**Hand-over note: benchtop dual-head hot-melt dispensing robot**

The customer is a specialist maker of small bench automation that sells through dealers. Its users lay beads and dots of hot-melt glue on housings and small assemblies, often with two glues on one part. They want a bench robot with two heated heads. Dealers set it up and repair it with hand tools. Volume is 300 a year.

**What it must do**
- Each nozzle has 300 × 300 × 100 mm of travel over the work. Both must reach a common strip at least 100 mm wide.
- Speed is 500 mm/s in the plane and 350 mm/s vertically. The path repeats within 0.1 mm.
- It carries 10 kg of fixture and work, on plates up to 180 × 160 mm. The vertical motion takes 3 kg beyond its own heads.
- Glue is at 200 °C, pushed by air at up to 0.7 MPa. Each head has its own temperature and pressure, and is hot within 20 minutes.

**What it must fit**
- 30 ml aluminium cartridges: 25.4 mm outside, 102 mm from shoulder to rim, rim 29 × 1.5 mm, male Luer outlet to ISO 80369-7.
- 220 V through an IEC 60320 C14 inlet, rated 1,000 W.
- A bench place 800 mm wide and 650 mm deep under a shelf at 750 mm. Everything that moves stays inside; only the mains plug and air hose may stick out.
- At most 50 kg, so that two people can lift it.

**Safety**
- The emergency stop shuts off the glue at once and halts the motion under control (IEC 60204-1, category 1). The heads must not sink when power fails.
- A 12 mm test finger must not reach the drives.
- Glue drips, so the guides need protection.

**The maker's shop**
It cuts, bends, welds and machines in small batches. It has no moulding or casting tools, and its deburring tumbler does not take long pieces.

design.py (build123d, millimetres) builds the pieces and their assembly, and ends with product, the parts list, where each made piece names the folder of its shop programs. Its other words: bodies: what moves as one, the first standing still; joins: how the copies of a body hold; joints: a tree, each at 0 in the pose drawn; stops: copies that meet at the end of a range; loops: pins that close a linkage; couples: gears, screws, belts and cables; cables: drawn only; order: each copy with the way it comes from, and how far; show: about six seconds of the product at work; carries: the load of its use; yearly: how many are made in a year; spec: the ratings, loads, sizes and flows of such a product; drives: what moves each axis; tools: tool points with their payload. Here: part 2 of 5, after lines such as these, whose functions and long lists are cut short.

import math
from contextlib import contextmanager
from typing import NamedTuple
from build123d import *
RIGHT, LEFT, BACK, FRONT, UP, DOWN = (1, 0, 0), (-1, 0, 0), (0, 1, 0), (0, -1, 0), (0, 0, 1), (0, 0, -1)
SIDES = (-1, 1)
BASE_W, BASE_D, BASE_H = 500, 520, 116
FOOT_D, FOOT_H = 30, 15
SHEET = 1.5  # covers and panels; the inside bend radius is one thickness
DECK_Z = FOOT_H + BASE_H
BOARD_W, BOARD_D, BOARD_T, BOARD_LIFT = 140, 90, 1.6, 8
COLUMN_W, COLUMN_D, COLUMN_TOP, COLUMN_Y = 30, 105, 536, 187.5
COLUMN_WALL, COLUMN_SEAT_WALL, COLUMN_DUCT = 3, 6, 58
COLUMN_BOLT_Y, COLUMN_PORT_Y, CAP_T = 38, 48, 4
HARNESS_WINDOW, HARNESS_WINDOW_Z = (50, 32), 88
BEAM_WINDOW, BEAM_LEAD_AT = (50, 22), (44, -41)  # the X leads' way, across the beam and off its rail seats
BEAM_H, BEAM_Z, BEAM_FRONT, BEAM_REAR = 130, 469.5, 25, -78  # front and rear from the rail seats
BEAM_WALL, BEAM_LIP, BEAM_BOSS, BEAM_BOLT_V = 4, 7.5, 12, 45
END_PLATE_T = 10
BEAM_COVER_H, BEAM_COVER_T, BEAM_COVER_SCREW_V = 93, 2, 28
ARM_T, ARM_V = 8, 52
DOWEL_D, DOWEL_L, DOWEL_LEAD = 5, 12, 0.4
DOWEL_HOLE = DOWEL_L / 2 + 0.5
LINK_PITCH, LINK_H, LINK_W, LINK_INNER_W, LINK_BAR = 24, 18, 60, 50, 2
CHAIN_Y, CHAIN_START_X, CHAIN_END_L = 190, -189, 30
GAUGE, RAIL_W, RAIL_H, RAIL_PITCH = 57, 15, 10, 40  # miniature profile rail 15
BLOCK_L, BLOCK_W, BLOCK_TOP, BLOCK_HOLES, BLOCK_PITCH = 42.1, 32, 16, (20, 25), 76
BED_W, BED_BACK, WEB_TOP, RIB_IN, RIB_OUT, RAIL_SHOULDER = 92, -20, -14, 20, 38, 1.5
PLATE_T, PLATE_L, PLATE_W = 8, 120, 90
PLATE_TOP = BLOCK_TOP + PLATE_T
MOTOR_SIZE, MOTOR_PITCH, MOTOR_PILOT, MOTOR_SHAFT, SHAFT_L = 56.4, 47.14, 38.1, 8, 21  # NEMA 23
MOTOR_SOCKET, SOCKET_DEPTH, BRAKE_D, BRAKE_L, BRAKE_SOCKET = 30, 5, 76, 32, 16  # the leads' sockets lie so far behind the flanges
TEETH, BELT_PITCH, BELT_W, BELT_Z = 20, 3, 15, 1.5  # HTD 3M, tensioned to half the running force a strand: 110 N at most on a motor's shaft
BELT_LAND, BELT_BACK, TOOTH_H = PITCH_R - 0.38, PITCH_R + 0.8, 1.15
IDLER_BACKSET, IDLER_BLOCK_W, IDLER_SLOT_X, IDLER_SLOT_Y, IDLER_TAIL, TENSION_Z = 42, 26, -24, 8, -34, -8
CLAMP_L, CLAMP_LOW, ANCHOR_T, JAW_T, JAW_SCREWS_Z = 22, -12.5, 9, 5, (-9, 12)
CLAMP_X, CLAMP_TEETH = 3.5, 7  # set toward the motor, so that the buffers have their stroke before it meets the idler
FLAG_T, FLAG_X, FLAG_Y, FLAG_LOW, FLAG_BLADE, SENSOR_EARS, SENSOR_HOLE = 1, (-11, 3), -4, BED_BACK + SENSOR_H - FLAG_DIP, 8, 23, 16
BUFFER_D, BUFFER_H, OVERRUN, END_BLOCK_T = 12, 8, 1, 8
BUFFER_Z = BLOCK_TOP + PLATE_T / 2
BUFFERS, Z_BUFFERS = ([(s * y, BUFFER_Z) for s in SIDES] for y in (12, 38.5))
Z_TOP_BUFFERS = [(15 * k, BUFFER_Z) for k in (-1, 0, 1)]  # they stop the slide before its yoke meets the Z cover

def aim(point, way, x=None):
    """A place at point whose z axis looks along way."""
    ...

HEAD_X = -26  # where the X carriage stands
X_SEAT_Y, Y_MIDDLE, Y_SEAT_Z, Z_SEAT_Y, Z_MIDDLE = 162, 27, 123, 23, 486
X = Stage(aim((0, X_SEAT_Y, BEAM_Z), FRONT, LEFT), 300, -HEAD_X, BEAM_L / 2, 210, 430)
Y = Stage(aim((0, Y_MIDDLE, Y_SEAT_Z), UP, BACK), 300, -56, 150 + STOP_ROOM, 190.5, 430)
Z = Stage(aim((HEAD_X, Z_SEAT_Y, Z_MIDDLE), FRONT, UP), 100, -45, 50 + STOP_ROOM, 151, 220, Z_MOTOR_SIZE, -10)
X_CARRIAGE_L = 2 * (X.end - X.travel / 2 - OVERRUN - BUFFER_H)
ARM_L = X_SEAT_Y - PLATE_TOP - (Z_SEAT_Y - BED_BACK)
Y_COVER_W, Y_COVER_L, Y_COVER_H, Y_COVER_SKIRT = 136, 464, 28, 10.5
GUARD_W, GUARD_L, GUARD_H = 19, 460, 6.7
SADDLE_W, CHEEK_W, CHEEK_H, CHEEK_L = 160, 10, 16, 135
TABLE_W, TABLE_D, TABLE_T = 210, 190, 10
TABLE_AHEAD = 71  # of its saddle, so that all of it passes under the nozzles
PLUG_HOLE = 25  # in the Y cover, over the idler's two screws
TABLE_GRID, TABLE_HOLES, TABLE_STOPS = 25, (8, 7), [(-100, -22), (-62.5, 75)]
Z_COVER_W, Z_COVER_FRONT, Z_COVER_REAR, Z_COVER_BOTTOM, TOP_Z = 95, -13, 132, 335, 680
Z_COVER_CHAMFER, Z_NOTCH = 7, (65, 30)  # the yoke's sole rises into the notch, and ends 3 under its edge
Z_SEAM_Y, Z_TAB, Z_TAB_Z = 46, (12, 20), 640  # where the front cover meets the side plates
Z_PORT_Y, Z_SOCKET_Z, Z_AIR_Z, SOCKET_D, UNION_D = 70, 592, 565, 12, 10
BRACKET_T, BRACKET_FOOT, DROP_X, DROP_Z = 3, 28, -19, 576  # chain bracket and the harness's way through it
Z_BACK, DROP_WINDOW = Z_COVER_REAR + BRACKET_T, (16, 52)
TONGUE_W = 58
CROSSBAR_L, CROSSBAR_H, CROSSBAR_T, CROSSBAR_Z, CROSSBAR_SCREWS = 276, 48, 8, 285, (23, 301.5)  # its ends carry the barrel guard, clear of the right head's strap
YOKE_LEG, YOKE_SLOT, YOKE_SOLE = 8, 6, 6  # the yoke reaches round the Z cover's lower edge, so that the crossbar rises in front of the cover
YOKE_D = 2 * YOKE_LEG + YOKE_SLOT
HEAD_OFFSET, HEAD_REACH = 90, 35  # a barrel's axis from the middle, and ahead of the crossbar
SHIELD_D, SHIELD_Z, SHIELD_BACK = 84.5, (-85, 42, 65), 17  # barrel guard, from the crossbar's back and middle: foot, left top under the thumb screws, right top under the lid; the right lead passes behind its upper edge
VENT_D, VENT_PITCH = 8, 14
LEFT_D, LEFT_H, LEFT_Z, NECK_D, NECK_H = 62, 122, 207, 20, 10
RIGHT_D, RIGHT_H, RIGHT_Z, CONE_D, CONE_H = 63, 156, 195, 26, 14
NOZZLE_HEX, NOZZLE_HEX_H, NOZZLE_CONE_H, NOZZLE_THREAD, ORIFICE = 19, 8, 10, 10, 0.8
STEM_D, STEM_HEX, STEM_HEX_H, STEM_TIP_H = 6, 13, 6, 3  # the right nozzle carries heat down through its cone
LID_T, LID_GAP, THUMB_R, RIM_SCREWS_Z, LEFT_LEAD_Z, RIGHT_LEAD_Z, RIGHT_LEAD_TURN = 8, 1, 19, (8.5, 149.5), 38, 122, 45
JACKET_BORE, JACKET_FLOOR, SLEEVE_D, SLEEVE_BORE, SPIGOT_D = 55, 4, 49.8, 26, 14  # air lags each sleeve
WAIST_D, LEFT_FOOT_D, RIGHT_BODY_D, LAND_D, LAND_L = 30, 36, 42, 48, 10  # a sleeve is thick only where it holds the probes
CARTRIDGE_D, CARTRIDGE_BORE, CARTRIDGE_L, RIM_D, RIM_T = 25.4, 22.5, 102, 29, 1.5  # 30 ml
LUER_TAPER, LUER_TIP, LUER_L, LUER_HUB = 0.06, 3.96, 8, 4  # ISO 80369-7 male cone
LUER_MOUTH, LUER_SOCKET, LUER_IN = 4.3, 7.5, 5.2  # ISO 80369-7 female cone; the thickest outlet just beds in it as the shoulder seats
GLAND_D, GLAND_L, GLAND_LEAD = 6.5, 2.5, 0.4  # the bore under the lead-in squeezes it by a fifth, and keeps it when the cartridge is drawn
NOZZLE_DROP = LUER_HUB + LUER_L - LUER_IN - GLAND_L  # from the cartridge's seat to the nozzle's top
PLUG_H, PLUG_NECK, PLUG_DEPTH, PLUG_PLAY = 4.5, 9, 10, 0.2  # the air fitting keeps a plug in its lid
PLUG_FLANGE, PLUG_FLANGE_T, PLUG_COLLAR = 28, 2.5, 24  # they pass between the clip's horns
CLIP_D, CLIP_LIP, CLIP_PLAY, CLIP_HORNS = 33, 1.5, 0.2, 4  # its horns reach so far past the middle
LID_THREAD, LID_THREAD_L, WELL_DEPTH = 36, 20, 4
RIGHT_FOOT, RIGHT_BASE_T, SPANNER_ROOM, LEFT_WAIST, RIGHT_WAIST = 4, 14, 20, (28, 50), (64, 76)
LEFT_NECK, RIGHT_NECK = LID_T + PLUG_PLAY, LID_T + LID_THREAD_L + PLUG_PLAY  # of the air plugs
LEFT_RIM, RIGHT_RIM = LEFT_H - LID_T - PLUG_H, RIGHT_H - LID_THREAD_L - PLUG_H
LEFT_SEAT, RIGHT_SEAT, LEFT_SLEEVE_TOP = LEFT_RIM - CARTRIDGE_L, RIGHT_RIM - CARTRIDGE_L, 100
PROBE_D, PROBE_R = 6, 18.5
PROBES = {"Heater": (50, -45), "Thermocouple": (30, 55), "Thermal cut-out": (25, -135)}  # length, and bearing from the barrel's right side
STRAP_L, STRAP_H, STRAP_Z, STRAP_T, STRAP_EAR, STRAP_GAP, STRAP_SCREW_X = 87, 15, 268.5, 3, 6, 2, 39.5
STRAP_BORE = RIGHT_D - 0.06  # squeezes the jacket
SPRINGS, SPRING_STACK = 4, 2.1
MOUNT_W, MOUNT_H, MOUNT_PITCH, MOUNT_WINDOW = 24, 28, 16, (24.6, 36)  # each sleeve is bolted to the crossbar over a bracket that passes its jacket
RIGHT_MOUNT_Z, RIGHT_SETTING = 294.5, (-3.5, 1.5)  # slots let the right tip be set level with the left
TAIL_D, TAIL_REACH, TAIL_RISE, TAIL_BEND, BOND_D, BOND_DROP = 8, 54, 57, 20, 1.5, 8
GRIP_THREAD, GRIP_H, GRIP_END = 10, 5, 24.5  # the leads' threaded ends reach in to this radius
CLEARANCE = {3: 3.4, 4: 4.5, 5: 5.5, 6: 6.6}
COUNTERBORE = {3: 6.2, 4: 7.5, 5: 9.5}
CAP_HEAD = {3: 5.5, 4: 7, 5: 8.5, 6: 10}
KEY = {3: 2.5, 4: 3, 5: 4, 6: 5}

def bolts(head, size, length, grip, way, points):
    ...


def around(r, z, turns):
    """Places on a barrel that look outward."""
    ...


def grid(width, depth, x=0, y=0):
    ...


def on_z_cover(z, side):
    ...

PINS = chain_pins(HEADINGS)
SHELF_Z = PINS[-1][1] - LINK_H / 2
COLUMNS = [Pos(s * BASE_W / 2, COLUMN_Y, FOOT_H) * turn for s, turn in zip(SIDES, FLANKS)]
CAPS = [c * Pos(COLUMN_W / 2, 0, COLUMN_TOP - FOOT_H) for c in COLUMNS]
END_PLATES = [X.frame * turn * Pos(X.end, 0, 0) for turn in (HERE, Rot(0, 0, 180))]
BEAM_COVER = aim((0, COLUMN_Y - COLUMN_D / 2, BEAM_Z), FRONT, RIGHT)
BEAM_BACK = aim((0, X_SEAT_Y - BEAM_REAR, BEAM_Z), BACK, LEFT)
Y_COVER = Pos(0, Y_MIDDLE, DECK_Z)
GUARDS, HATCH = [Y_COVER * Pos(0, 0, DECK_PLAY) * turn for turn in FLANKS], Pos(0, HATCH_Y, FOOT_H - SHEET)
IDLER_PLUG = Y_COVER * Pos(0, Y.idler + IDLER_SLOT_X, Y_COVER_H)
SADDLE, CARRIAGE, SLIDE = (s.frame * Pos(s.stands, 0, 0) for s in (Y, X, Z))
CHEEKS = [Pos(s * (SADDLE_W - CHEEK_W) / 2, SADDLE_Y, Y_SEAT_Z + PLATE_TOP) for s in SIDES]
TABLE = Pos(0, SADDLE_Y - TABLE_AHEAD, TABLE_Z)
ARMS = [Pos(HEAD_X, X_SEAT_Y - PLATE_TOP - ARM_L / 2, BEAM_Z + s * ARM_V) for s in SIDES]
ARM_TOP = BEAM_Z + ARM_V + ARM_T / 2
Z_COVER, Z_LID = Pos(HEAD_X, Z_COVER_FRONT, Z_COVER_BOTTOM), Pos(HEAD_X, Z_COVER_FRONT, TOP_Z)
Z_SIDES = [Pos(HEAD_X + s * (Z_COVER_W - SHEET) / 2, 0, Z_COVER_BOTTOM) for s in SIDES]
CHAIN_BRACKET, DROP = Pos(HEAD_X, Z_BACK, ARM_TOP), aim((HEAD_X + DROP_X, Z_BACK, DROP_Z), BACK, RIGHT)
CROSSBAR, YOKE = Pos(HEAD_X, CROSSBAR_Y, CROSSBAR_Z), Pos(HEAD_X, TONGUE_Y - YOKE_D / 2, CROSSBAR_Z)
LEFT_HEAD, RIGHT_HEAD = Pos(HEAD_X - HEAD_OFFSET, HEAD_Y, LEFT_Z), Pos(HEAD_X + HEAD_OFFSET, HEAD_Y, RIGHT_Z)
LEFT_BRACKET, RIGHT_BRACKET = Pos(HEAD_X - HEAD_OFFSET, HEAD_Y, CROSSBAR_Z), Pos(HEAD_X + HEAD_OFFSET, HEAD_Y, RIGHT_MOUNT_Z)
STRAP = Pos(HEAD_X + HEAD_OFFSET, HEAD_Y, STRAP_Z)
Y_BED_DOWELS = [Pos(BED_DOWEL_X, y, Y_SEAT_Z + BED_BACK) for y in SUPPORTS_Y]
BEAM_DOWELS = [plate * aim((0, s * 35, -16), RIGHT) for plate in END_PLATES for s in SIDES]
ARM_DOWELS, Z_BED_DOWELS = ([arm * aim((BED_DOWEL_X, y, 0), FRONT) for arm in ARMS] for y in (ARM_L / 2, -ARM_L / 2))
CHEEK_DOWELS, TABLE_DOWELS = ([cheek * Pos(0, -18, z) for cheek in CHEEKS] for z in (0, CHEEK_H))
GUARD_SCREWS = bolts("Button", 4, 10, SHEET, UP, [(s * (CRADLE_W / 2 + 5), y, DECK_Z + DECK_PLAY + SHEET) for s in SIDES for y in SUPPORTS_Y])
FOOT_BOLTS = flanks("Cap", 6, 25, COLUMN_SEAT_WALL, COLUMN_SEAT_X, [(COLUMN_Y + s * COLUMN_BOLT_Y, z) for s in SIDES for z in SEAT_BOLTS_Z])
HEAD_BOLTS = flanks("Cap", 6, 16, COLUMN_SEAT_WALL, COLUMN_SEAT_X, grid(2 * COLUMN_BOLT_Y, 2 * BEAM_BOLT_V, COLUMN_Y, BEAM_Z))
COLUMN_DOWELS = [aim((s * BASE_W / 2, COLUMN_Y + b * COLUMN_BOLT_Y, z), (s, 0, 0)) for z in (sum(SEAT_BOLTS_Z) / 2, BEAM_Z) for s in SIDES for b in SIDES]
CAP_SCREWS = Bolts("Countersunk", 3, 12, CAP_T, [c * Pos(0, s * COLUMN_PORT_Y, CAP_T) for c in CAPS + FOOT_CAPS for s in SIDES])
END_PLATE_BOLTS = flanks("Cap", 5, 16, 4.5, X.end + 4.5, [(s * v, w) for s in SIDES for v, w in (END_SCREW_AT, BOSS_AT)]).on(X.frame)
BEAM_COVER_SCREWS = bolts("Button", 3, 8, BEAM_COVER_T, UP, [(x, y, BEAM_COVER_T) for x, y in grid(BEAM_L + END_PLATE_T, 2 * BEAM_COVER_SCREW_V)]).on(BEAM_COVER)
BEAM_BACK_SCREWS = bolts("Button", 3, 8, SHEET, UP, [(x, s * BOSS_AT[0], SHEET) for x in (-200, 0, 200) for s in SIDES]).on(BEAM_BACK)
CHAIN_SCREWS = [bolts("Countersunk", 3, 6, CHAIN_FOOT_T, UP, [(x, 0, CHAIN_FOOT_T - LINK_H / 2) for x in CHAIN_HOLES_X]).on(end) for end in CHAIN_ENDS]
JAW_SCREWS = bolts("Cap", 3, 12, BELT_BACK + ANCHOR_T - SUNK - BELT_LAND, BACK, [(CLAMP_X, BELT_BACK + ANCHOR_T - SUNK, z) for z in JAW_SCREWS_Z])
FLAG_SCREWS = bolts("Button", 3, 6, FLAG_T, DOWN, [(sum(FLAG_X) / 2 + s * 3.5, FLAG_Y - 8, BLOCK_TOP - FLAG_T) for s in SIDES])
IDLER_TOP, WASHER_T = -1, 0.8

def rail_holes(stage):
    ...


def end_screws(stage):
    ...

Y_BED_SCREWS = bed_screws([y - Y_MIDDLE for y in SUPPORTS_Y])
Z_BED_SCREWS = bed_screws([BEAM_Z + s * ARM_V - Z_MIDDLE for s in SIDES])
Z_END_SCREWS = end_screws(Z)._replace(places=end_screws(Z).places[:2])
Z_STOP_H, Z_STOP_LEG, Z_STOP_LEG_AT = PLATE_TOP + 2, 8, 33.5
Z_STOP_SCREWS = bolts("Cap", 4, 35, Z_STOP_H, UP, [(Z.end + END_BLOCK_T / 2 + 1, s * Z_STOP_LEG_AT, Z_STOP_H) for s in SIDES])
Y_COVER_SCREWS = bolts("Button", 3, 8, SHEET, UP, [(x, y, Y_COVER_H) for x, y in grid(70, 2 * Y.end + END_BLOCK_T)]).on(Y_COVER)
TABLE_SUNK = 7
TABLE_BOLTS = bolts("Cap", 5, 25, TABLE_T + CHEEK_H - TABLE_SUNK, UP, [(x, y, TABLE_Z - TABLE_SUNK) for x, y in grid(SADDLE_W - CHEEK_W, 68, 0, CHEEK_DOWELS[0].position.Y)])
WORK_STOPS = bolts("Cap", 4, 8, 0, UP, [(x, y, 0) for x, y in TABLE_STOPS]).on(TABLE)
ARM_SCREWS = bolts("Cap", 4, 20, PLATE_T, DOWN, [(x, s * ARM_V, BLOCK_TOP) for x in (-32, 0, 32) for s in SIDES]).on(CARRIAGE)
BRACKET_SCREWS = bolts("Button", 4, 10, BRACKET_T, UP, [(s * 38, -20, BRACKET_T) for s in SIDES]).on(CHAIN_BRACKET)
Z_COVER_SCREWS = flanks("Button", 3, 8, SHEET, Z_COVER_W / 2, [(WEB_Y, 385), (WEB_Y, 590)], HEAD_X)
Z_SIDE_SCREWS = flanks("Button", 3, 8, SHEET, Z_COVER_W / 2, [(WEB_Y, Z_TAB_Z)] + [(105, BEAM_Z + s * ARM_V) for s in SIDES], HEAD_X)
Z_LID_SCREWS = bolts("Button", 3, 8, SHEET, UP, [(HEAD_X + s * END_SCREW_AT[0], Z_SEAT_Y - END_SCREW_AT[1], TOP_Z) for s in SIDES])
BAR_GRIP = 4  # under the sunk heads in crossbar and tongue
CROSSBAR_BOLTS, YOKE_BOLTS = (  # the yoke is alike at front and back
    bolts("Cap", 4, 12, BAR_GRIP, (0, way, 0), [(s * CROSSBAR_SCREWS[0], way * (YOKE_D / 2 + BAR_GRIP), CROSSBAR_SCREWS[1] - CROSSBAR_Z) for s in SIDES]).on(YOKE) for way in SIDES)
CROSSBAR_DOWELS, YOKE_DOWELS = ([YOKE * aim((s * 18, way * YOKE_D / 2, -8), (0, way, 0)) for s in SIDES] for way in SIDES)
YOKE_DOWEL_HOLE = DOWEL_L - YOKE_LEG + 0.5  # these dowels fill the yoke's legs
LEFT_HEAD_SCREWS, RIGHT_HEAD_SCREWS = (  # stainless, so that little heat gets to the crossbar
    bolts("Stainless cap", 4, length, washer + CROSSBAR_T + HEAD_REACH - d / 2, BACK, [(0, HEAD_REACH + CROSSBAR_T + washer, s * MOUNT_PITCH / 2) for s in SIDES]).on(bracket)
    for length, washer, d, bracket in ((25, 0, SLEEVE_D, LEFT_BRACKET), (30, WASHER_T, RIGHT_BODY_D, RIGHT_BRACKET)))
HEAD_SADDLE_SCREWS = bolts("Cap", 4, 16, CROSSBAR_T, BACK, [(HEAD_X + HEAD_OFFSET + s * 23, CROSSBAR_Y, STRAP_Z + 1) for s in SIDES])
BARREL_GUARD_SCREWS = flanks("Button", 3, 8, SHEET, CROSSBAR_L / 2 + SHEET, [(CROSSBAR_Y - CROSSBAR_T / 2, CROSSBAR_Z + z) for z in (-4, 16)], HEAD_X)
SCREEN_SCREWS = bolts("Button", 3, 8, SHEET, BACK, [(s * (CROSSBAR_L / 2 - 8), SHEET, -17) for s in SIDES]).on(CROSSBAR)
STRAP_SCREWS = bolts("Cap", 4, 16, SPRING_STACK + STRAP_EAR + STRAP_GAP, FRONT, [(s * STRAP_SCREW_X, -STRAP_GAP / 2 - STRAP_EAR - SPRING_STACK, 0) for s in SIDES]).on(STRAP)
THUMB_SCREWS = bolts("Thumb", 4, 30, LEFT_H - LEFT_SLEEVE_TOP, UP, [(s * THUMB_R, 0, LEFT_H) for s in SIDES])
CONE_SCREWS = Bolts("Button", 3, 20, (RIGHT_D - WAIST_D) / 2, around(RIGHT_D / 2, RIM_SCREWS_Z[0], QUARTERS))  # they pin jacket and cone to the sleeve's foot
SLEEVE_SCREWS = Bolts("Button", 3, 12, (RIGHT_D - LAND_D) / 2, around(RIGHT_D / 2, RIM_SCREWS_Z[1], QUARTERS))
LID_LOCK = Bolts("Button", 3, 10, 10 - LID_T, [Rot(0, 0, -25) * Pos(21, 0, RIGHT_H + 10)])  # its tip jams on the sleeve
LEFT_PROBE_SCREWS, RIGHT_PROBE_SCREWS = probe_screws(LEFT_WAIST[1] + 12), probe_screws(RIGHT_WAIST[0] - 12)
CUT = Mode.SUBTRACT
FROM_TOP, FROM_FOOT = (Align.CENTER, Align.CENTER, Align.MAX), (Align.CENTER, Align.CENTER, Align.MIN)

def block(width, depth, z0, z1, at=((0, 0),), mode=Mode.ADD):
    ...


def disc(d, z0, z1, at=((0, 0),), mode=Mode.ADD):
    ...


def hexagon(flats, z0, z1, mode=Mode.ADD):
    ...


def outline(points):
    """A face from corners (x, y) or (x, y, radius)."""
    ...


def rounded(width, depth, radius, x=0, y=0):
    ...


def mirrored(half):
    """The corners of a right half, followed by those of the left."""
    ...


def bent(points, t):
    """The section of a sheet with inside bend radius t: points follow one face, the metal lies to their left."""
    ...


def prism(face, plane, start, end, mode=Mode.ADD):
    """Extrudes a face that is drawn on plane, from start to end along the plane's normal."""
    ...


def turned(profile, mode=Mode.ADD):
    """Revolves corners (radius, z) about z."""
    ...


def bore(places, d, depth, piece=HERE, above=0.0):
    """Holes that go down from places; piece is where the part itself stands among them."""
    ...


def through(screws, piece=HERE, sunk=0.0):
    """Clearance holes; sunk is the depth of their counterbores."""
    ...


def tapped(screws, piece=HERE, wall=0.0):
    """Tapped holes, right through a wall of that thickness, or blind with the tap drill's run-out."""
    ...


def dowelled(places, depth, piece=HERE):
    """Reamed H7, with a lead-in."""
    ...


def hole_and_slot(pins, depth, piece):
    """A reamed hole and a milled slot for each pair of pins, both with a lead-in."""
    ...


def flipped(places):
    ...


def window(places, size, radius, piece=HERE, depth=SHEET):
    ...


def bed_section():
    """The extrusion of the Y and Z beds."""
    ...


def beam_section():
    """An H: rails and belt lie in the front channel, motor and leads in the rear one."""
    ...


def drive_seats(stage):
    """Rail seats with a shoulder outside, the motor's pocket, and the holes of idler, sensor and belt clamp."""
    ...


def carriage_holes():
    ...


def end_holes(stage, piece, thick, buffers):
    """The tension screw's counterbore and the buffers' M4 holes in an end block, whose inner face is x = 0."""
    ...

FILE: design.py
def make_belt_jaw():
    """Its grooves take the belt's teeth."""
    with BuildPart() as jaw:
        block(CLAMP_L, JAW_T, CLAMP_LOW, BLOCK_TOP - 0.5, [(CLAMP_X, BELT_LAND - JAW_T / 2)])
        block(2, 2 * (TOOTH_H + 0.05), CLAMP_LOW, BLOCK_TOP, [(CLAMP_X + (k - CLAMP_TEETH // 2) * BELT_PITCH, BELT_LAND) for k in range(CLAMP_TEETH)], CUT)
        tapped(JAW_SCREWS, wall=JAW_T)
    return jaw.part


def make_home_flag():
    with BuildPart() as flag:
        prism(bent([(FLAG_Y + FLAG_T / 2, FLAG_LOW), (FLAG_Y + FLAG_T / 2, BLOCK_TOP), (FLAG_Y - 12, BLOCK_TOP)], FLAG_T), Plane.YZ, *FLAG_X)
        block(2 * (FLAG_X[1] - FLAG_X[0] - FLAG_BLADE), 2 * FLAG_T, FLAG_LOW, BLOCK_TOP - 4.5, [(FLAG_X[0], FLAG_Y)], CUT)  # clears the idler
        through(FLAG_SCREWS)
    return flag.part


# ================================================================ made pieces: Y axis
def make_y_bed():
    with BuildPart() as bed:
        prism(bed_section(), Plane.YZ, -Y.end, Y.end)
        drive_seats(Y)
        through(Y_BED_SCREWS, sunk=5)
        dowelled(flipped(Y_BED_DOWELS), WEB_TOP - BED_BACK, Y.frame)
        tapped(end_screws(Y))
    return bed.part


def make_y_end_block():
    piece = Pos(Y.end, 0, 0)
    with BuildPart() as end:
        block(END_BLOCK_T, BED_W, BED_BACK, DECK_Z + Y_COVER_H - SHEET - Y_SEAT_Z, [(END_BLOCK_T / 2, 0)])
        through(end_screws(Y), piece, END_BLOCK_T)
        end_holes(Y, piece, END_BLOCK_T, BUFFERS)
        tapped(Y_COVER_SCREWS, Y.frame * piece)
    return end.part


def make_saddle():
    with BuildPart() as saddle:
        prism(rounded(PLATE_L, SADDLE_W, 1), Plane.XY, BLOCK_TOP, PLATE_TOP)
        carriage_holes()
        tapped(TABLE_BOLTS, SADDLE, PLATE_T)
        dowelled(CHEEK_DOWELS, PLATE_T, SADDLE)
    return saddle.part


def make_table_cheek():
    """Its deeper nose reaches out ahead of the saddle, under the table's middle."""
    rear = TABLE_D / 2 - TABLE_AHEAD
    with BuildPart() as cheek:
        prism(rounded(CHEEK_W, CHEEK_L, 1, 0, rear - CHEEK_L / 2), Plane.XY, -PLATE_T, CHEEK_H)
        block(CHEEK_W, PLATE_L + 0.4, -PLATE_T, 0, mode=CUT)
        through(TABLE_BOLTS, CHEEKS[0])
        dowelled(TABLE_DOWELS + flipped(CHEEK_DOWELS), CHEEK_H, CHEEKS[0])
    return cheek.part


def make_table():
    with BuildPart() as table:
        prism(rounded(TABLE_W, TABLE_D, 2), Plane.XY, -TABLE_T, 0)
        with GridLocations(TABLE_GRID, TABLE_GRID, *TABLE_HOLES):  # M4 for fixtures
            Cylinder(2, TABLE_T, align=FROM_TOP, mode=CUT)
        tapped(WORK_STOPS, TABLE, TABLE_T)
        through(TABLE_BOLTS, TABLE, TABLE_SUNK)
        dowelled(flipped(TABLE_DOWELS), DOWEL_HOLE, TABLE)
    return table.part


def make_y_cover():
    """Keeps drips off the rails; the saddle passes under its skirts."""
    t, x, y, skirt = SHEET, Y_COVER_W / 2, Y_COVER_L / 2, Y_COVER_H - Y_COVER_SKIRT
    with BuildPart() as cover:
        prism(bent([(x, skirt), (x, Y_COVER_H), (-x, Y_COVER_H), (-x, skirt)], t), Plane.XZ, 2 * t - y, y - 2 * t)
        prism(bent([(y, 0.3), (y, Y_COVER_H), (-y, Y_COVER_H), (-y, 0.3)], t), Plane.YZ, 2 * t - x, x - 2 * t)
        block(Y_COVER_W, t, 0.3, Y_COVER_H - 2 * t, [(0, s * (y - t / 2)) for s in SIDES])
        through(Y_COVER_SCREWS, Y_COVER)
        bore([IDLER_PLUG], PLUG_HOLE + 0.1, t, Y_COVER)
    return cover.part


def make_deck_guard():  # narrows the saddle's slit so that no finger gets to the belt or into the base
    x = Y_COVER_W / 2
    with BuildPart() as guard:
        prism(bent([(x - GUARD_W, 0), (x, 0), (x, GUARD_H)], SHEET), Plane.XZ, -GUARD_L / 2, GUARD_L / 2)
        through(GUARD_SCREWS, GUARDS[1])
    return guard.part


# ================================================================ made pieces: bridge and X axis
def column_section():
    """A thick wall for the bolts, a duct for the harness, and two screw ports for the cap."""
    wall, x0, x1, end = COLUMN_WALL, COLUMN_SEAT_WALL, COLUMN_W - COLUMN_WALL, COLUMN_D / 2 - COLUMN_WALL
    web, port = COLUMN_DUCT / 2 + wall, COLUMN_PORT_Y - 4
    cell = [(x0, web, 0.5), (x1, web, 0.5), (x1, end, 1), (COLUMN_W / 2 + 4, end, 1), (COLUMN_W / 2 + 4, port, 3), (COLUMN_W / 2 - 4, port, 3), (COLUMN_W / 2 - 4, end, 1), (x0, end, 1)]
    voids = [rounded(x1 - x0, COLUMN_DUCT, 1, (x0 + x1) / 2), outline(cell), outline([(x, -y, r) for x, y, r in cell])]
    return Face(rounded(COLUMN_W, COLUMN_D, 1, COLUMN_W / 2).outer_wire(), [v.outer_wire() for v in voids])


def make_column():
    piece = COLUMNS[1]
    with BuildPart() as column:
        prism(column_section(), Plane.XY, 0, COLUMN_TOP - FOOT_H)
        for size, z in ((HARNESS_WINDOW, HARNESS_WINDOW_Z), (BEAM_WINDOW, BEAM_Z - BEAM_LEAD_AT[0] - 2)):
            prism(rounded(*size, 8, 0, z - FOOT_H), Plane.YZ, 0, COLUMN_SEAT_WALL, CUT)
        for screws in (FOOT_BOLTS, HEAD_BOLTS):
            through(screws, piece)
            bore([p * Pos(0, 0, COLUMN_W - COLUMN_SEAT_WALL) for p in screws.places], 11, COLUMN_WALL, piece)  # the bolts go in here
        key_way = aim((BASE_W / 2 + COLUMN_W, X_SEAT_Y - TENSION_Z, BEAM_Z), RIGHT)  # to the X belt's tension screw
        bore([key_way], COUNTERBORE[4], COLUMN_W, piece)
        bore([key_way], 11, COLUMN_WALL, piece)
        hole_and_slot(flipped(COLUMN_DOWELS), COLUMN_SEAT_WALL, piece)
        tapped(CAP_SCREWS, piece)
    return column.part


def make_column_cap():
    with BuildPart() as cap:
        prism(rounded(COLUMN_W, COLUMN_D, 1), Plane.XY, 0, CAP_T)
        through(CAP_SCREWS, CAPS[1])
    return cap.part


def make_harness_cap():
    with BuildPart() as cap:
        add(make_column_cap())
        prism(rounded(9, 48, 4, 5.5), Plane.XY, 0, CAP_T, CUT)
    return cap.part


def make_x_beam():
    with BuildPart() as beam:
        prism(beam_section(), Plane.YZ, -X.end, X.end)
        drive_seats(X)
        bore([aim((X.stands + CLAMP_X, BEAM_H / 2, z), BACK) for z in JAW_SCREWS_Z], 6.5, BEAM_WALL)  # the key's way to the clamp
        tapped(END_PLATE_BOLTS, X.frame)
        dowelled(BEAM_DOWELS, DOWEL_HOLE, X.frame)
        tapped(BEAM_BACK_SCREWS, X.frame)
        tapped(CHAIN_SCREWS[0], X.frame, BEAM_WALL)
    return beam.part


def make_beam_end_plate():
    piece = END_PLATES[0]
    with BuildPart() as plate:
        block(END_PLATE_T, BEAM_H, BEAM_REAR, BEAM_REAR + COLUMN_D, [(END_PLATE_T / 2, 0)])
        through(END_PLATE_BOLTS, piece, END_PLATE_T)
        tapped(HEAD_BOLTS, piece, END_PLATE_T)
        dowelled(COLUMN_DOWELS, DOWEL_HOLE, piece)
        hole_and_slot(flipped(BEAM_DOWELS), DOWEL_HOLE, piece)
        end_holes(X, Pos(X.end, 0, 0), END_PLATE_T, BUFFERS)
        bore([aim((END_PLATE_T, BEAM_LEAD_AT[0], BEAM_LEAD_AT[1]), RIGHT)], 18, END_PLATE_T)
        tapped(BEAM_COVER_SCREWS, piece)
    return plate.part


def make_beam_cover():
    with BuildPart() as cover:
        prism(rounded(BASE_W - 1, BEAM_COVER_H, 1), Plane.XY, 0, BEAM_COVER_T)
        through(BEAM_COVER_SCREWS, BEAM_COVER)
    return cover.part


def make_beam_back():
    with BuildPart() as cover:
        prism(rounded(BASE_W - 1, BEAM_H, 2), Plane.XY, 0, SHEET)
        window([Pos(X.motor + 8 * k, 0, SHEET) for k in range(-3, 4)], (4, 60), 1.5)  # air for the motor
        through(BEAM_BACK_SCREWS, BEAM_BACK)
    return cover.part


def make_x_carriage():
    ear, top = BED_W / 2, ARM_V + ARM_T / 2
    half = [(ear, -top, 1), (ear, -PLATE_W / 2 - 1, 4), (X_CARRIAGE_L / 2, -PLATE_W / 2 - 1, 3)]
    with BuildPart() as carriage:
        prism(outline(mirrored(half + [(x, -y, r) for x, y, r in half[::-1]])), Plane.XY, BLOCK_TOP, PLATE_TOP)
        carriage_holes()
        through(ARM_SCREWS, CARRIAGE)
        dowelled(ARM_DOWELS, PLATE_T, CARRIAGE)
    return carriage.part


def make_carriage_arm():  # reaches out of the beam above or below its cover
    with BuildPart() as arm:
        block(BED_W, ARM_L, -ARM_T / 2, ARM_T / 2)
        prism(rounded(56, 44, 10, 0, -4), Plane.XY, -ARM_T, ARM_T, CUT)
        tapped(ARM_SCREWS, ARMS[1])
        tapped(Z_BED_SCREWS.on(Z.frame), ARMS[1])
        tapped(Z_SIDE_SCREWS, ARMS[1])
        tapped(BRACKET_SCREWS, ARMS[1], ARM_T)
        dowelled(Z_BED_DOWELS + flipped(ARM_DOWELS), DOWEL_HOLE, ARMS[1])
    return arm.part


# ================================================================ made pieces: Z axis
Z_BED_TOP = TOP_Z - SHEET - Z_MIDDLE


def make_z_bed():
    with BuildPart() as bed:
        prism(bed_section(), Plane.YZ, -Z.end, Z_BED_TOP)
        drive_seats(Z)
        block(2 * (Z_BED_TOP - Z.end + 1), BED_W, 0, RAIL_SHOULDER, [(Z_BED_TOP, 0)], CUT)  # the upper stop stands here
        through(Z_BED_SCREWS, sunk=5)
        dowelled(flipped(Z_BED_DOWELS), WEB_TOP - BED_BACK, Z.frame)
        for screws in (Z_END_SCREWS, Z_STOP_SCREWS):
            tapped(screws)
        for screws in (Z_COVER_SCREWS, Z_SIDE_SCREWS, Z_LID_SCREWS):
            tapped(screws, Z.frame)
    return bed.part


def make_z_end_block():  # the slide's tongue passes between its ears
    piece, gap, ear = Pos(Z.end, 0, 0), TONGUE_W / 2 + 3, BUFFER_Z + BUFFER_D / 2
    with BuildPart() as end:
        prism(outline(mirrored([(BED_W / 2 - 0.5, BED_BACK), (BED_W / 2 - 0.5, ear), (gap, ear), (gap, BLOCK_TOP - 2, 3.5)])), Plane.YZ, 0, END_BLOCK_T)
        through(end_screws(Z), piece, END_BLOCK_T)
        end_holes(Z, piece, END_BLOCK_T, Z_BUFFERS)
    return end.part


def make_z_stop():  # bridges the belt and carries the upper buffers
    thick, inner, half = END_BLOCK_T + 2, Z_STOP_LEG_AT - Z_STOP_LEG / 2, Z_STOP_LEG_AT + Z_STOP_LEG / 2
    with BuildPart() as stop:
        prism(outline(mirrored([(inner, 12, 3.5), (inner, 0), (half, 0), (half, Z_STOP_H)])), Plane.YZ, 0, thick)
        through(Z_STOP_SCREWS, Pos(Z.end, 0, 0))
        bore([aim((thick, y, z), RIGHT) for y, z in Z_TOP_BUFFERS], 4, thick)  # M4
    return stop.part


def make_z_slide():
    tip = CROSSBAR_Z - CROSSBAR_H / 2 - Z_MIDDLE - Z.stands
    half = [(tip, -TONGUE_W / 2, 1), (-PLATE_L / 2, -TONGUE_W / 2, 3.5), (-PLATE_L / 2, -PLATE_W / 2, 1), (PLATE_L / 2, -PLATE_W / 2, 1)]
    with BuildPart() as slide:
        prism(outline(half + [(x, -y, r) for x, y, r in half[::-1]]), Plane.XY, BLOCK_TOP, PLATE_TOP)
        carriage_holes()
        disc(COUNTERBORE[4], BLOCK_TOP, PLATE_TOP, [(Z.idler + IDLER_SLOT_X - Z.stands, s * IDLER_SLOT_Y) for s in SIDES], CUT)  # the key's way to the idler's screws
        through(YOKE_BOLTS, SLIDE, PLATE_T - BAR_GRIP)
        hole_and_slot(flipped(YOKE_DOWELS), YOKE_DOWEL_HOLE, SLIDE)
    return slide.part


def make_z_yoke():  # one leg on the tongue, one behind the crossbar; the Z cover's front wall dips in between them
    half = CROSSBAR_H / 2
    with BuildPart() as yoke:
        prism(rounded(TONGUE_W, CROSSBAR_H, 1), Plane.XZ, -YOKE_D / 2, YOKE_D / 2)
        block(TONGUE_W, YOKE_SLOT, YOKE_SOLE - half, half, mode=CUT)
        for screws in (CROSSBAR_BOLTS, YOKE_BOLTS):
            tapped(screws, YOKE, YOKE_LEG)
        dowelled(CROSSBAR_DOWELS + YOKE_DOWELS, YOKE_LEG, YOKE)
    return yoke.part


def make_z_cover():
    """The front of the Z unit; it carries no wire, and comes off by itself."""
    half, depth, c = Z_COVER_W / 2, Z_SEAM_Y - Z_COVER_FRONT, Z_COVER_CHAMFER
    with BuildPart() as cover:
        prism(bent(mirrored([(-half, depth), (-half, c), (c - half, 0)]), SHEET), Plane.XY, 0, TOP_Z - Z_COVER_BOTTOM)
        block(Z_NOTCH[0], 4 * SHEET, 0, Z_NOTCH[1], mode=CUT)
        prism(rounded(2 * Z_TAB[0], Z_TAB[1] + 0.6, 2, depth, Z_TAB_Z - Z_COVER_BOTTOM), Plane.YZ, -half, half, CUT)
        through(Z_COVER_SCREWS, Z_COVER)
    return cover.part


def make_z_side():  # carries a head's socket and union, and swings aside on their slack to open the Z unit
    front, top, tip = Z_SEAM_Y + 0.3, TOP_Z - Z_COVER_BOTTOM, Z_SEAM_Y + 0.3 - Z_TAB[0]
    low, high = (Z_TAB_Z + s * Z_TAB[1] / 2 - Z_COVER_BOTTOM for s in SIDES)
    corners = [(front, 0), (Z_COVER_REAR, 0, 2), (Z_COVER_REAR, top), (front, top), (front, high), (tip, high, 2), (tip, low, 2), (front, low)]
    with BuildPart() as side:
        prism(outline(corners), Plane.YZ, -SHEET / 2, SHEET / 2)
        bore([on_z_cover(Z_SOCKET_Z, 1)], SOCKET_D + 0.2, SHEET, Z_SIDES[1])
        bore([on_z_cover(Z_AIR_Z, 1)], UNION_D + 0.2, SHEET, Z_SIDES[1])
        through(Z_SIDE_SCREWS, Z_SIDES[1])
    return side.part


def make_z_lid():
    t, half, depth, c = SHEET, BED_W / 2 - 0.2, Z_BACK - Z_COVER_FRONT, Z_COVER_CHAMFER - 0.8
    with BuildPart() as lid:
        prism(bent([(depth, SHELF_Z + 1 - TOP_Z), (depth, 0), (20, 0)], t), Plane.YZ, -half, half)
        prism(outline(mirrored([(half, 20), (half, t + 0.2 + c, 1.5), (half - c, t + 0.2, 1.5)])), Plane.XY, -t, 0)
        through(Z_LID_SCREWS, Z_LID)
    return lid.part


def make_chain_bracket():  # closes the back of the Z unit and carries the chain's moving end
    half, rise, reach = BED_W / 2 - 0.5, SHELF_Z - ARM_TOP, CHAIN_Y + LINK_W / 2 - Z_BACK
    pad = (PINS[-1][0] - CHAIN_END_L - HEAD_X - 2, PINS[-1][0] - HEAD_X - 4)
    with BuildPart() as bracket:
        prism(bent([(-BRACKET_FOOT, 0), (0, 0), (0, rise - BRACKET_T), (14, rise - BRACKET_T)], BRACKET_T), Plane.YZ, -half, half)
        prism(outline([(-half, 14), (half, 14), (pad[1], 30), (pad[1], reach, 3), (pad[0], reach, 3), (pad[0], 30)]), Plane.XY, rise - BRACKET_T, rise)
        window([DROP], DROP_WINDOW, 6, CHAIN_BRACKET, BRACKET_T)
        through(BRACKET_SCREWS, CHAIN_BRACKET)
        tapped(CHAIN_SCREWS[1], CHAIN_BRACKET, BRACKET_T)
    return bracket.part


# ================================================================ made pieces: heads
def make_crossbar():
    low, high = RIGHT_SETTING
    with BuildPart() as bar:
        prism(rounded(CROSSBAR_L, CROSSBAR_H, 1), Plane.XZ, 0, CROSSBAR_T)
        through(CROSSBAR_BOLTS, CROSSBAR, CROSSBAR_T - BAR_GRIP)
        hole_and_slot(flipped(CROSSBAR_DOWELS), YOKE_DOWEL_HOLE, CROSSBAR)
        through(LEFT_HEAD_SCREWS, CROSSBAR)
        through(HEAD_SADDLE_SCREWS, CROSSBAR)
        with BuildSketch(Plane.XZ):
            with Locations(*[(HEAD_OFFSET, RIGHT_MOUNT_Z - CROSSBAR_Z + (low + high + s * MOUNT_PITCH) / 2) for s in SIDES]):
                SlotCenterToCenter(high - low, CLEARANCE[4], rotation=90)
        extrude(amount=CROSSBAR_T, mode=CUT)
        tapped(BARREL_GUARD_SCREWS, CROSSBAR)
        tapped(SCREEN_SCREWS, CROSSBAR, CROSSBAR_T)
    return bar.part


def vents(columns, rows, x, z):
    """The middles of a field of round holes, too small for a finger."""
    return [(x + (a - (columns - 1) / 2) * VENT_PITCH, z + (b - (rows - 1) / 2) * VENT_PITCH) for a in range(columns) for b in range(rows)]


def make_barrel_guard():
    """Keeps hands off the hot jackets' front and sides; open at the top for the cartridges, and at the foot for the nozzles. Its warning mark is still to be added."""
    half, (low, left, right) = CROSSBAR_L / 2 + SHEET, SHIELD_Z
    with BuildPart() as guard:
        prism(bent([(-half, 0), (-half, -SHIELD_D), (half, -SHIELD_D), (half, 0)], SHEET), Plane.XY, low, right)
        block(2 * half, 4 * SHIELD_D, left, right + 1, [(-half, 0)], CUT)
        block(4 * half, 2 * SHIELD_BACK, CROSSBAR_H / 2, right + 1, mode=CUT)
        bore([aim((x, -SHIELD_D, z), FRONT) for x, z in vents(18, 8, 0, -21.5)], VENT_D, 2 * SHEET)
        bore([aim((s * half, y, z), (s, 0, 0)) for s in SIDES for y, z in vents(4, 8, -52, -21.5)], VENT_D, 2 * SHEET)
        through(BARREL_GUARD_SCREWS, CROSSBAR)
    return guard.part


def make_rear_screen():  # shuts the barrels' back below the crossbar
    half, top = CROSSBAR_L / 2, -CROSSBAR_H / 2
    with BuildPart() as screen:
        prism(outline(mirrored([(half, SHIELD_Z[0], 2), (half, top + 12, 2), (half - 16, top + 12, 2), (half - 16, top - 0.5)])), Plane.XZ, -SHEET, 0)
        bore([aim((x, SHEET, z), BACK) for x, z in vents(18, 4, 0, -55)], VENT_D, 2 * SHEET)
        through(SCREEN_SCREWS, CROSSBAR)
    return screen.part

def make_bracket(d, screws, piece):  # seats a sleeve of that diameter and keeps its heat off the crossbar
    with BuildPart() as bracket:
        block(MOUNT_W, HEAD_REACH, -MOUNT_H / 2, MOUNT_H / 2, [(0, HEAD_REACH / 2)])
        disc(d, -MOUNT_H, MOUNT_H, mode=CUT)
        through(screws, piece)
    return bracket.part


def make_left_bracket():
    return make_bracket(SLEEVE_D, LEFT_HEAD_SCREWS, LEFT_BRACKET)


def make_right_bracket():
    return make_bracket(RIGHT_BODY_D, RIGHT_HEAD_SCREWS, RIGHT_BRACKET)


def make_head_saddle():
    face = STRAP_GAP / 2
    with BuildPart() as saddle:
        block(STRAP_L, HEAD_REACH - face, -STRAP_H / 2, STRAP_H / 2, [(0, (HEAD_REACH + face) / 2)])
        disc(STRAP_BORE, -STRAP_H, STRAP_H, mode=CUT)
        tapped(STRAP_SCREWS, STRAP)
        tapped(HEAD_SADDLE_SCREWS, STRAP, 18)
    return saddle.part


def make_head_strap():
    """Two sprung screws draw it onto the right jacket, which it steadies; the bracket sets the head's height."""
    with BuildPart() as strap:
        with BuildSketch(Plane.XY.offset(-STRAP_H / 2)) as plan:
            Circle(RIGHT_D / 2 + STRAP_T)
            Rectangle(STRAP_L, STRAP_GAP + 2 * STRAP_EAR)
            fillet([v for v in plan.vertices() if abs(v.X) < STRAP_L / 2 - 1], 2.2)
            Circle(STRAP_BORE / 2, mode=CUT)
            with Locations((0, STRAP_L / 2 - STRAP_GAP / 2)):
                Rectangle(2 * STRAP_L, STRAP_L, mode=CUT)
        extrude(amount=STRAP_H)
        through(STRAP_SCREWS, STRAP)
    return strap.part


# Turned profiles as (radius, z), in the frame of their barrel
R_JACKET, R_SLEEVE, R_POCKET, R_WAIST, R_LAND = JACKET_BORE / 2, SLEEVE_D / 2, SLEEVE_BORE / 2, WAIST_D / 2, LAND_D / 2
R_SPIGOT, R_THREAD, R_LID_THREAD, R_LID_HOLE, R_IN_JACKET = SPIGOT_D / 2, NOZZLE_THREAD / 2, LID_THREAD / 2, PLUG_NECK / 2 + 0.1, R_JACKET - 0.1
LEFT_JACKET = [(R_SPIGOT + 0.1, -NECK_H), (NECK_D / 2, -NECK_H), (NECK_D / 2, -2), (NECK_D / 2 + 2, 0), (LEFT_D / 2 - 1, 0), (LEFT_D / 2, 1), (LEFT_D / 2, LEFT_H - 1), (LEFT_D / 2 - 1, LEFT_H),
               (R_JACKET + 0.5, LEFT_H), (R_JACKET, LEFT_H - 0.5), (R_JACKET, JACKET_FLOOR), (R_SPIGOT + 0.1, JACKET_FLOOR)]
LEFT_FOOT = JACKET_FLOOR + 0.3  # the jacket rests on the nozzle, with room to grow
LEFT_SLEEVE = [(R_THREAD, -NECK_H), (R_SPIGOT - 0.5, -NECK_H), (R_SPIGOT, 0.5 - NECK_H), (R_SPIGOT, LEFT_FOOT), (LEFT_FOOT_D / 2 - 1, LEFT_FOOT), (LEFT_FOOT_D / 2, LEFT_FOOT + 1),
               (LEFT_FOOT_D / 2, LEFT_WAIST[0]), (R_WAIST, LEFT_WAIST[0]), (R_WAIST, LEFT_WAIST[1]), (R_SLEEVE, LEFT_WAIST[1]),
               (R_SLEEVE, LEFT_SLEEVE_TOP), (R_POCKET + 0.5, LEFT_SLEEVE_TOP), (R_POCKET, LEFT_SLEEVE_TOP - 0.5), (R_POCKET, LEFT_SEAT), (R_THREAD, LEFT_SEAT)]
LEFT_LID = [(R_LID_HOLE, LEFT_H - LID_T), (R_IN_JACKET - 0.5, LEFT_H - LID_T), (R_IN_JACKET, LEFT_H - LID_T + 0.5), (R_IN_JACKET, LEFT_H), (R_LID_HOLE, LEFT_H)]
LID_FOOT, LID_TOP, LAND_Z, WELL_Z = RIGHT_H - LID_THREAD_L, RIGHT_H + LID_T, RIGHT_H - LAND_L, RIGHT_RIM - WELL_DEPTH
RIGHT_JACKET = [(R_JACKET + 0.5, 0), (RIGHT_D / 2 - 0.5, 0), (RIGHT_D / 2, 0.5), (RIGHT_D / 2, RIGHT_H), (R_LAND + 0.1, RIGHT_H),
                (R_LAND + 0.1, LAND_Z + 0.5), (R_LAND + 0.6, LAND_Z), (R_JACKET, LAND_Z), (R_JACKET, 0.5)]
RIGHT_SLEEVE_OUTSIDE = [(R_WAIST - 0.5, RIGHT_FOOT), (R_WAIST, RIGHT_FOOT + 0.5), (R_WAIST, RIGHT_BASE_T), (R_SLEEVE, RIGHT_BASE_T), (R_SLEEVE, RIGHT_WAIST[0]), (R_WAIST, RIGHT_WAIST[0]),
                        (R_WAIST, RIGHT_WAIST[1]), (RIGHT_BODY_D / 2, RIGHT_WAIST[1]), (RIGHT_BODY_D / 2, LAND_Z), (R_LAND, LAND_Z), (R_LAND, RIGHT_H - 0.5), (R_LAND - 0.5, RIGHT_H)]
RIGHT_SLEEVE_INSIDE = [(R_LID_THREAD + 0.6, RIGHT_H), (R_LID_THREAD + 0.1, RIGHT_H - 0.5), (R_LID_THREAD + 0.1, LAND_Z), (R_LID_THREAD, LAND_Z), (R_LID_THREAD, LID_FOOT - 2),
                       (R_LID_THREAD - 1, LID_FOOT - 2), (R_LID_THREAD - 1, WELL_Z), (R_POCKET + 0.5, WELL_Z), (R_POCKET, WELL_Z - 0.5), (R_POCKET, RIGHT_SEAT),
                       (R_THREAD, RIGHT_SEAT), (R_THREAD, RIGHT_BASE_T), (SPANNER_ROOM / 2, RIGHT_BASE_T), (SPANNER_ROOM / 2, RIGHT_FOOT)]
STEM_ROOT, CONE_END, CONE_TOP = RIGHT_BASE_T - STEM_HEX_H, STEM_TIP_H - CONE_H, RIGHT_BASE_T - 0.5
RIGHT_CONE = [(STEM_D / 2 + 0.1, CONE_END), (STEM_D / 2 + 0.8, CONE_END), (8, -5), (CONE_D / 2, -3.5), (CONE_D / 2 + 1, 0), (R_IN_JACKET, 0), (R_IN_JACKET, CONE_TOP - 0.5), (R_IN_JACKET - 0.5, CONE_TOP),
              (R_WAIST + 0.1, CONE_TOP), (R_WAIST + 0.1, RIGHT_FOOT - 0.5), (STEM_D / 2 + 0.1, RIGHT_FOOT - 0.5)]
RIGHT_LID = [(R_LID_HOLE, LID_FOOT), (R_LID_THREAD - 1.3, LID_FOOT), (R_LID_THREAD, LID_FOOT + 1.3), (R_LID_THREAD, RIGHT_H - 3), (R_LID_THREAD - 1.4, RIGHT_H - 3), (R_LID_THREAD - 1.4, RIGHT_H + LID_GAP),
             (RIGHT_D / 2 + 0.5, RIGHT_H + LID_GAP), (RIGHT_D / 2 + 0.5, LID_TOP - 1), (RIGHT_D / 2 - 0.5, LID_TOP), (R_LID_HOLE, LID_TOP)]
R_PLUG, SEAL_Z, SEAL_R = CARTRIDGE_BORE / 2 - 0.1, -5, CARTRIDGE_BORE / 2 - 1.6  # groove for an O-ring 19 x 2, squeezed by a fifth
GLUE_BORE, ORIFICE_L, AIR_BORE, UNDERCUT = 3.5, 3, 3.2, 2.5
CLIP_GROOVE = (-RIM_T - CLIP_PLAY / 2, PLUG_FLANGE_T + CLIP_PLAY / 2)  # from the cartridge's rim
CLIP_ENDS = (CLIP_GROOVE[0] - CLIP_LIP, CLIP_GROOVE[1] + CLIP_LIP)


def plug_profile(neck):
    return [(0, -PLUG_DEPTH), (R_PLUG - 0.5, -PLUG_DEPTH), (R_PLUG, 1.2 - PLUG_DEPTH), (R_PLUG, SEAL_Z - 1.35), (SEAL_R, SEAL_Z - 1.35), (SEAL_R, SEAL_Z + 1.35), (R_PLUG, SEAL_Z + 1.35), (R_PLUG, 0),
            (PLUG_FLANGE / 2, 0), (PLUG_FLANGE / 2, PLUG_FLANGE_T), (PLUG_COLLAR / 2, PLUG_FLANGE_T), (PLUG_COLLAR / 2, PLUG_H), (PLUG_NECK / 2, PLUG_H), (PLUG_NECK / 2, PLUG_H + neck), (0, PLUG_H + neck)]


def nozzle_shank(shoulder, seat):
    """From the shoulder over the undercut and the thread to the top, just under the cartridge's hub."""
    top = seat - NOZZLE_DROP
    return [(R_THREAD - 1, shoulder), (R_THREAD - 1, shoulder + UNDERCUT), (R_THREAD, shoulder + UNDERCUT), (R_THREAD, top - 1), (R_THREAD - 1, top), (0, top)]


LEFT_TIP, RIGHT_TIP = -NECK_H - NOZZLE_HEX_H - NOZZLE_CONE_H, -CONE_H
LEFT_NOZZLE = [(0, LEFT_TIP), (1, LEFT_TIP), (8.5, LEFT_TIP + NOZZLE_CONE_H), (11, LEFT_TIP + NOZZLE_CONE_H + 1.2), (11, -NECK_H), *nozzle_shank(-NECK_H, LEFT_SEAT)]
RIGHT_NOZZLE = [(0, RIGHT_TIP), (1, RIGHT_TIP), (STEM_D / 2, CONE_END), (STEM_D / 2, STEM_ROOT), (7.6, STEM_ROOT), (7.6, RIGHT_BASE_T), *nozzle_shank(RIGHT_BASE_T, RIGHT_SEAT)]


def probe_places(z):
    return [Rot(0, 0, turn) * Pos(PROBE_R, 0, z) for _, turn in PROBES.values()]


def luer_socket(top):
    """From the nozzle's top: the O-ring's gland and the 6% cone, each with its lead-in."""
    mouth = top - GLAND_L
    cone = [((LUER_MOUTH - LUER_TAPER * depth) / 2, mouth - depth) for depth in (0.2, LUER_SOCKET)]
    return [(GLAND_D / 2 + GLAND_LEAD, top), (GLAND_D / 2, top - GLAND_LEAD), (GLAND_D / 2, mouth), (LUER_MOUTH / 2 + 0.2, mouth), *cone, (GLUE_BORE / 2, mouth - LUER_SOCKET)]


def glue_way(top, tip):
    """The Luer socket, the bore under it and the orifice."""
    turned([(0, tip), (ORIFICE / 2, tip), (ORIFICE / 2, tip + ORIFICE_L - 0.5), (GLUE_BORE / 2, tip + ORIFICE_L), *luer_socket(top)[::-1], (0, top)], CUT)


def mount_window(head, bracket):  # where the bracket passes the jacket
    return rounded(*MOUNT_WINDOW, 3.5, 0, bracket.position.Z - head.position.Z)


TAIL, GRIP = around(LEFT_D / 2, LEFT_LEAD_Z, [0])[0], around(RIGHT_D / 2, RIGHT_LEAD_Z, [RIGHT_LEAD_TURN])[0]


def make_left_jacket():
    with BuildPart() as jacket:
        turned(LEFT_JACKET)
        prism(mount_window(LEFT_HEAD, LEFT_BRACKET), Plane.XZ, -LEFT_D, 0, CUT)
        bore([TAIL], TAIL_D + 0.2, 8)
        bore([Pos(0, 0, -BOND_DROP) * TAIL], BOND_D + 0.5, 8)
    return jacket.part


def make_left_sleeve():  # the leads gather in its waist
    with BuildPart() as sleeve:
        turned(LEFT_SLEEVE)
        bore(probe_places(LEFT_SLEEVE_TOP), PROBE_D + 0.1, LEFT_SLEEVE_TOP - LEFT_WAIST[1])
        tapped(LEFT_PROBE_SCREWS, wall=5)
        tapped(THUMB_SCREWS)
        tapped(LEFT_HEAD_SCREWS, LEFT_HEAD)
    return sleeve.part


def make_left_lid():
    with BuildPart() as lid:
        turned(LEFT_LID)
        through(THUMB_SCREWS)
    return lid.part


def make_nozzle(profile, flats):
    (_, tip), (_, top) = profile[0], profile[-1]
    with BuildPart() as nozzle:
        turned(profile)
        hexagon(flats, tip, top, Mode.INTERSECT)
        glue_way(top, tip)
    return nozzle.part


def make_left_nozzle():
    return make_nozzle(LEFT_NOZZLE, NOZZLE_HEX)


def make_right_nozzle():
    return make_nozzle(RIGHT_NOZZLE, STEM_HEX)


def make_air_plug(neck):  # of plastic, so that the air fitting and its tube stay cool
    top = PLUG_H + neck
    with BuildPart() as plug:
        turned(plug_profile(neck))
        tapped(bolts("Cap", 5, 4, 0, UP, [(0, 0, top)]))
        disc(AIR_BORE, -PLUG_DEPTH, top, mode=CUT)
    return plug.part


def make_left_plug():
    return make_air_plug(LEFT_NECK)


def make_right_plug():
    return make_air_plug(RIGHT_NECK)


def make_cartridge_clip():  # snaps onto the cartridge and holds its rim to the plug's flange, so that the lid lifts the cartridge out
    with BuildPart() as clip:
        disc(CLIP_D, *CLIP_ENDS)
        disc(CARTRIDGE_D + 2 * CLIP_PLAY, *CLIP_ENDS, mode=CUT)
        disc(RIM_D + 2 * CLIP_PLAY, *CLIP_GROOVE, mode=CUT)
        block(CLIP_D, CLIP_D, *CLIP_ENDS, [(0, CLIP_HORNS + CLIP_D / 2)], CUT)
    return clip.part


def make_right_jacket():
    with BuildPart() as jacket:
        turned(RIGHT_JACKET)
        prism(mount_window(RIGHT_HEAD, RIGHT_BRACKET), Plane.XZ, -RIGHT_D, 0, CUT)
        through(CONE_SCREWS)
        bore(SLEEVE_SCREWS.places, CLEARANCE[4], 10)
        bore([GRIP], GRIP_THREAD + 0.2, 8)
    return jacket.part


def make_right_sleeve():  # takes the air's whole thrust between the cartridge's seat and the lid's thread
    with BuildPart() as sleeve:
        turned(RIGHT_SLEEVE_OUTSIDE + RIGHT_SLEEVE_INSIDE)
        bore(probe_places(RIGHT_WAIST[0]), PROBE_D + 0.1, RIGHT_WAIST[0] - RIGHT_BASE_T)
        tapped(RIGHT_PROBE_SCREWS, wall=5)
        tapped(CONE_SCREWS, wall=6)
        tapped(SLEEVE_SCREWS, wall=7)
        tapped(RIGHT_HEAD_SCREWS, RIGHT_HEAD, 9)
    return sleeve.part


def make_right_cone():
    with BuildPart() as cone:
        turned(RIGHT_CONE)
        through(CONE_SCREWS)
    return cone.part


def make_right_lid():
    """Screws into the sleeve and presses the air plug onto the cartridge; unscrewed, it draws both out."""
    with BuildPart() as lid:
        turned(RIGHT_LID)
        tapped(LID_LOCK, wall=LID_T)
    return lid.part


# ================================================================ bought pieces: fasteners
def make_screw(head, d, length):
    with BuildPart() as screw:
        shank = [(0, -length), (0.38 * d, -length), (d / 2, 0.12 * d - length)]
        if head == "Cap":
            top = d
            turned(shank + [(d / 2, 0), (CAP_HEAD[d] / 2, 0), (CAP_HEAD[d] / 2, 0.9 * d), (0.45 * CAP_HEAD[d], d), (0, d)])
        elif head == "Button":
            top = 0.55 * d
            turned(shank + [(d / 2, 0), (0.95 * d, 0), (0.95 * d, 0.08 * d), (0.86 * d, 0.22 * d), (0.42 * d, top), (0, top)])
        elif head == "Countersunk":
            top = 0
            turned(shank + [(d / 2, -0.62 * d), (1.12 * d, 0), (0, 0)])
        else:
            top = 0
            turned(shank + [(d / 2, 0), (0, 0)])
        hexagon({"Cap": KEY[d], "Set": d / 2}.get(head, KEY[d] - 0.5), top - (0.55 if head == "Cap" else 0.35) * d, top, CUT)
    return screw.part


def make_washer():
    with BuildPart() as washer:
        disc(9, 0, WASHER_T)
        disc(4.3, 0, WASHER_T, mode=CUT)
    return washer.part


def make_disc_spring():
    """As fitted."""
    high = SPRING_STACK / SPRINGS
    with BuildPart() as spring:
        turned([(2.1, high - 0.4), (4, 0), (4, 0.4), (2.1, high)])
    return spring.part


def make_dowel():
    with BuildPart() as dowel:
        disc(DOWEL_D, 0, DOWEL_L)
        chamfer(dowel.edges().filter_by(GeomType.CIRCLE), 0.5)
    return dowel.part


PANEL_NUT_H = 2.2


def make_panel_nut(d):
    with BuildPart() as nut:
        hexagon(d + 3, 0, PANEL_NUT_H)
        disc(d, 0, PANEL_NUT_H, mode=CUT)
    return nut.part


def make_thumb_screw():
    with BuildPart() as screw:
        turned([(0, -THUMB_SCREWS.length), (2, -THUMB_SCREWS.length), (2, 0), (4.5, 0), (4.5, 2), (8, 3.5, 1), (8, 9.5, 2), (0, 9.5)])
        with PolarLocations(8.3, 18):
            Cylinder(0.7, 20, mode=CUT)
    return screw.part


def make_hole_plug():
    r = PLUG_HOLE / 2
    with BuildPart() as plug:
        turned([(0, 0), (r - 1.3, 0), (r - 1.3, -9.5), (r - 0.55, -9.5), (r + 0.45, -3.8), (r - 0.05, -0.4), (r - 0.05, 0), (15, 0), (15, 1.2), (0, 1.5)])
        with Locations((0, 0, -0.8)), PolarLocations(r, 6):  # slots between its fingers
            Box(6, 2.3, 9, align=FROM_TOP, mode=CUT)
    return plug.part


def make_standoff():
    with BuildPart() as standoff:
        hexagon(5.5, 0, BOARD_LIFT)
        disc(3, -6, 0)
        disc(3, BOARD_LIFT - 6, BOARD_LIFT, mode=CUT)
    return standoff.part


def make_rubber_foot(d, height, stud, stud_length):
    with BuildPart() as foot:
        turned([(0, -height), (0.42 * d, -height), (d / 2, 0), (stud / 2, 0), (stud / 2, stud_length), (0, stud_length)])
    return foot.part


# ================================================================ bought pieces: the drives
def rail_section(play):
    w, waist = RAIL_W / 2 + play, 6.3 + play
    return outline(mirrored([(w, 0), (w, 4.5), (waist, 5.8), (waist, 6.8), (w, 8), (w, RAIL_H + play)]))


def make_rail(stage):
    with BuildPart() as rail:
        prism(rail_section(0), Plane.YZ, -stage.rail / 2, stage.rail / 2)
        holes = [(x, 0) for x in rail_holes(stage)]
        disc(3.5, 0, RAIL_H, holes, CUT)
        disc(6, RAIL_H - 4.5, RAIL_H, holes, CUT)
    return rail.part


def make_rail_block():
    with BuildPart() as carriage:
        block(26.7, BLOCK_W, 4, BLOCK_TOP)
        block(BLOCK_L, BLOCK_W - 1, 4, BLOCK_TOP - 0.6)  # end caps with wipers
        prism(rail_section(0.05), Plane.YZ, -BLOCK_L, BLOCK_L, CUT)
        disc(3, BLOCK_TOP - 4, BLOCK_TOP, grid(*BLOCK_HOLES), CUT)
    return carriage.part


def keyed_socket(at, width, height, depth):
    """A recess for a lead's plug, with a keyway at one side."""
    with Locations(at):
        Box(height, width, depth, align=FROM_TOP, mode=CUT)
    with Locations(at * Pos(height / 2, width / 4, 0)):
        Box(2, width / 8, depth, align=FROM_TOP, mode=CUT)


def make_stepper(length, size=MOTOR_SIZE, hole=5.1):
    """The flange lies on z = 0; the lead plugs in at -x."""
    with BuildPart() as motor:
        block(size, size, -length, 0)
        chamfer(motor.edges().filter_by(Axis.Z), 4)
        block(14, 14, -length, -5, grid(MOTOR_PITCH + 4.4, MOTOR_PITCH + 4.4), CUT)
        disc(hole, -5, 0, grid(MOTOR_PITCH, MOTOR_PITCH), CUT)
        disc(MOTOR_PILOT, 0, 1.6)
        disc(MOTOR_SHAFT + 0.1, 4 - length, 1.6, mode=CUT)
        disc(38.4, 12 - length, -8, mode=CUT)  # the rotor's room
        keyed_socket(aim((-size / 2, 0, -MOTOR_SOCKET), LEFT, UP), 16, 8, SOCKET_DEPTH)
    return motor.part
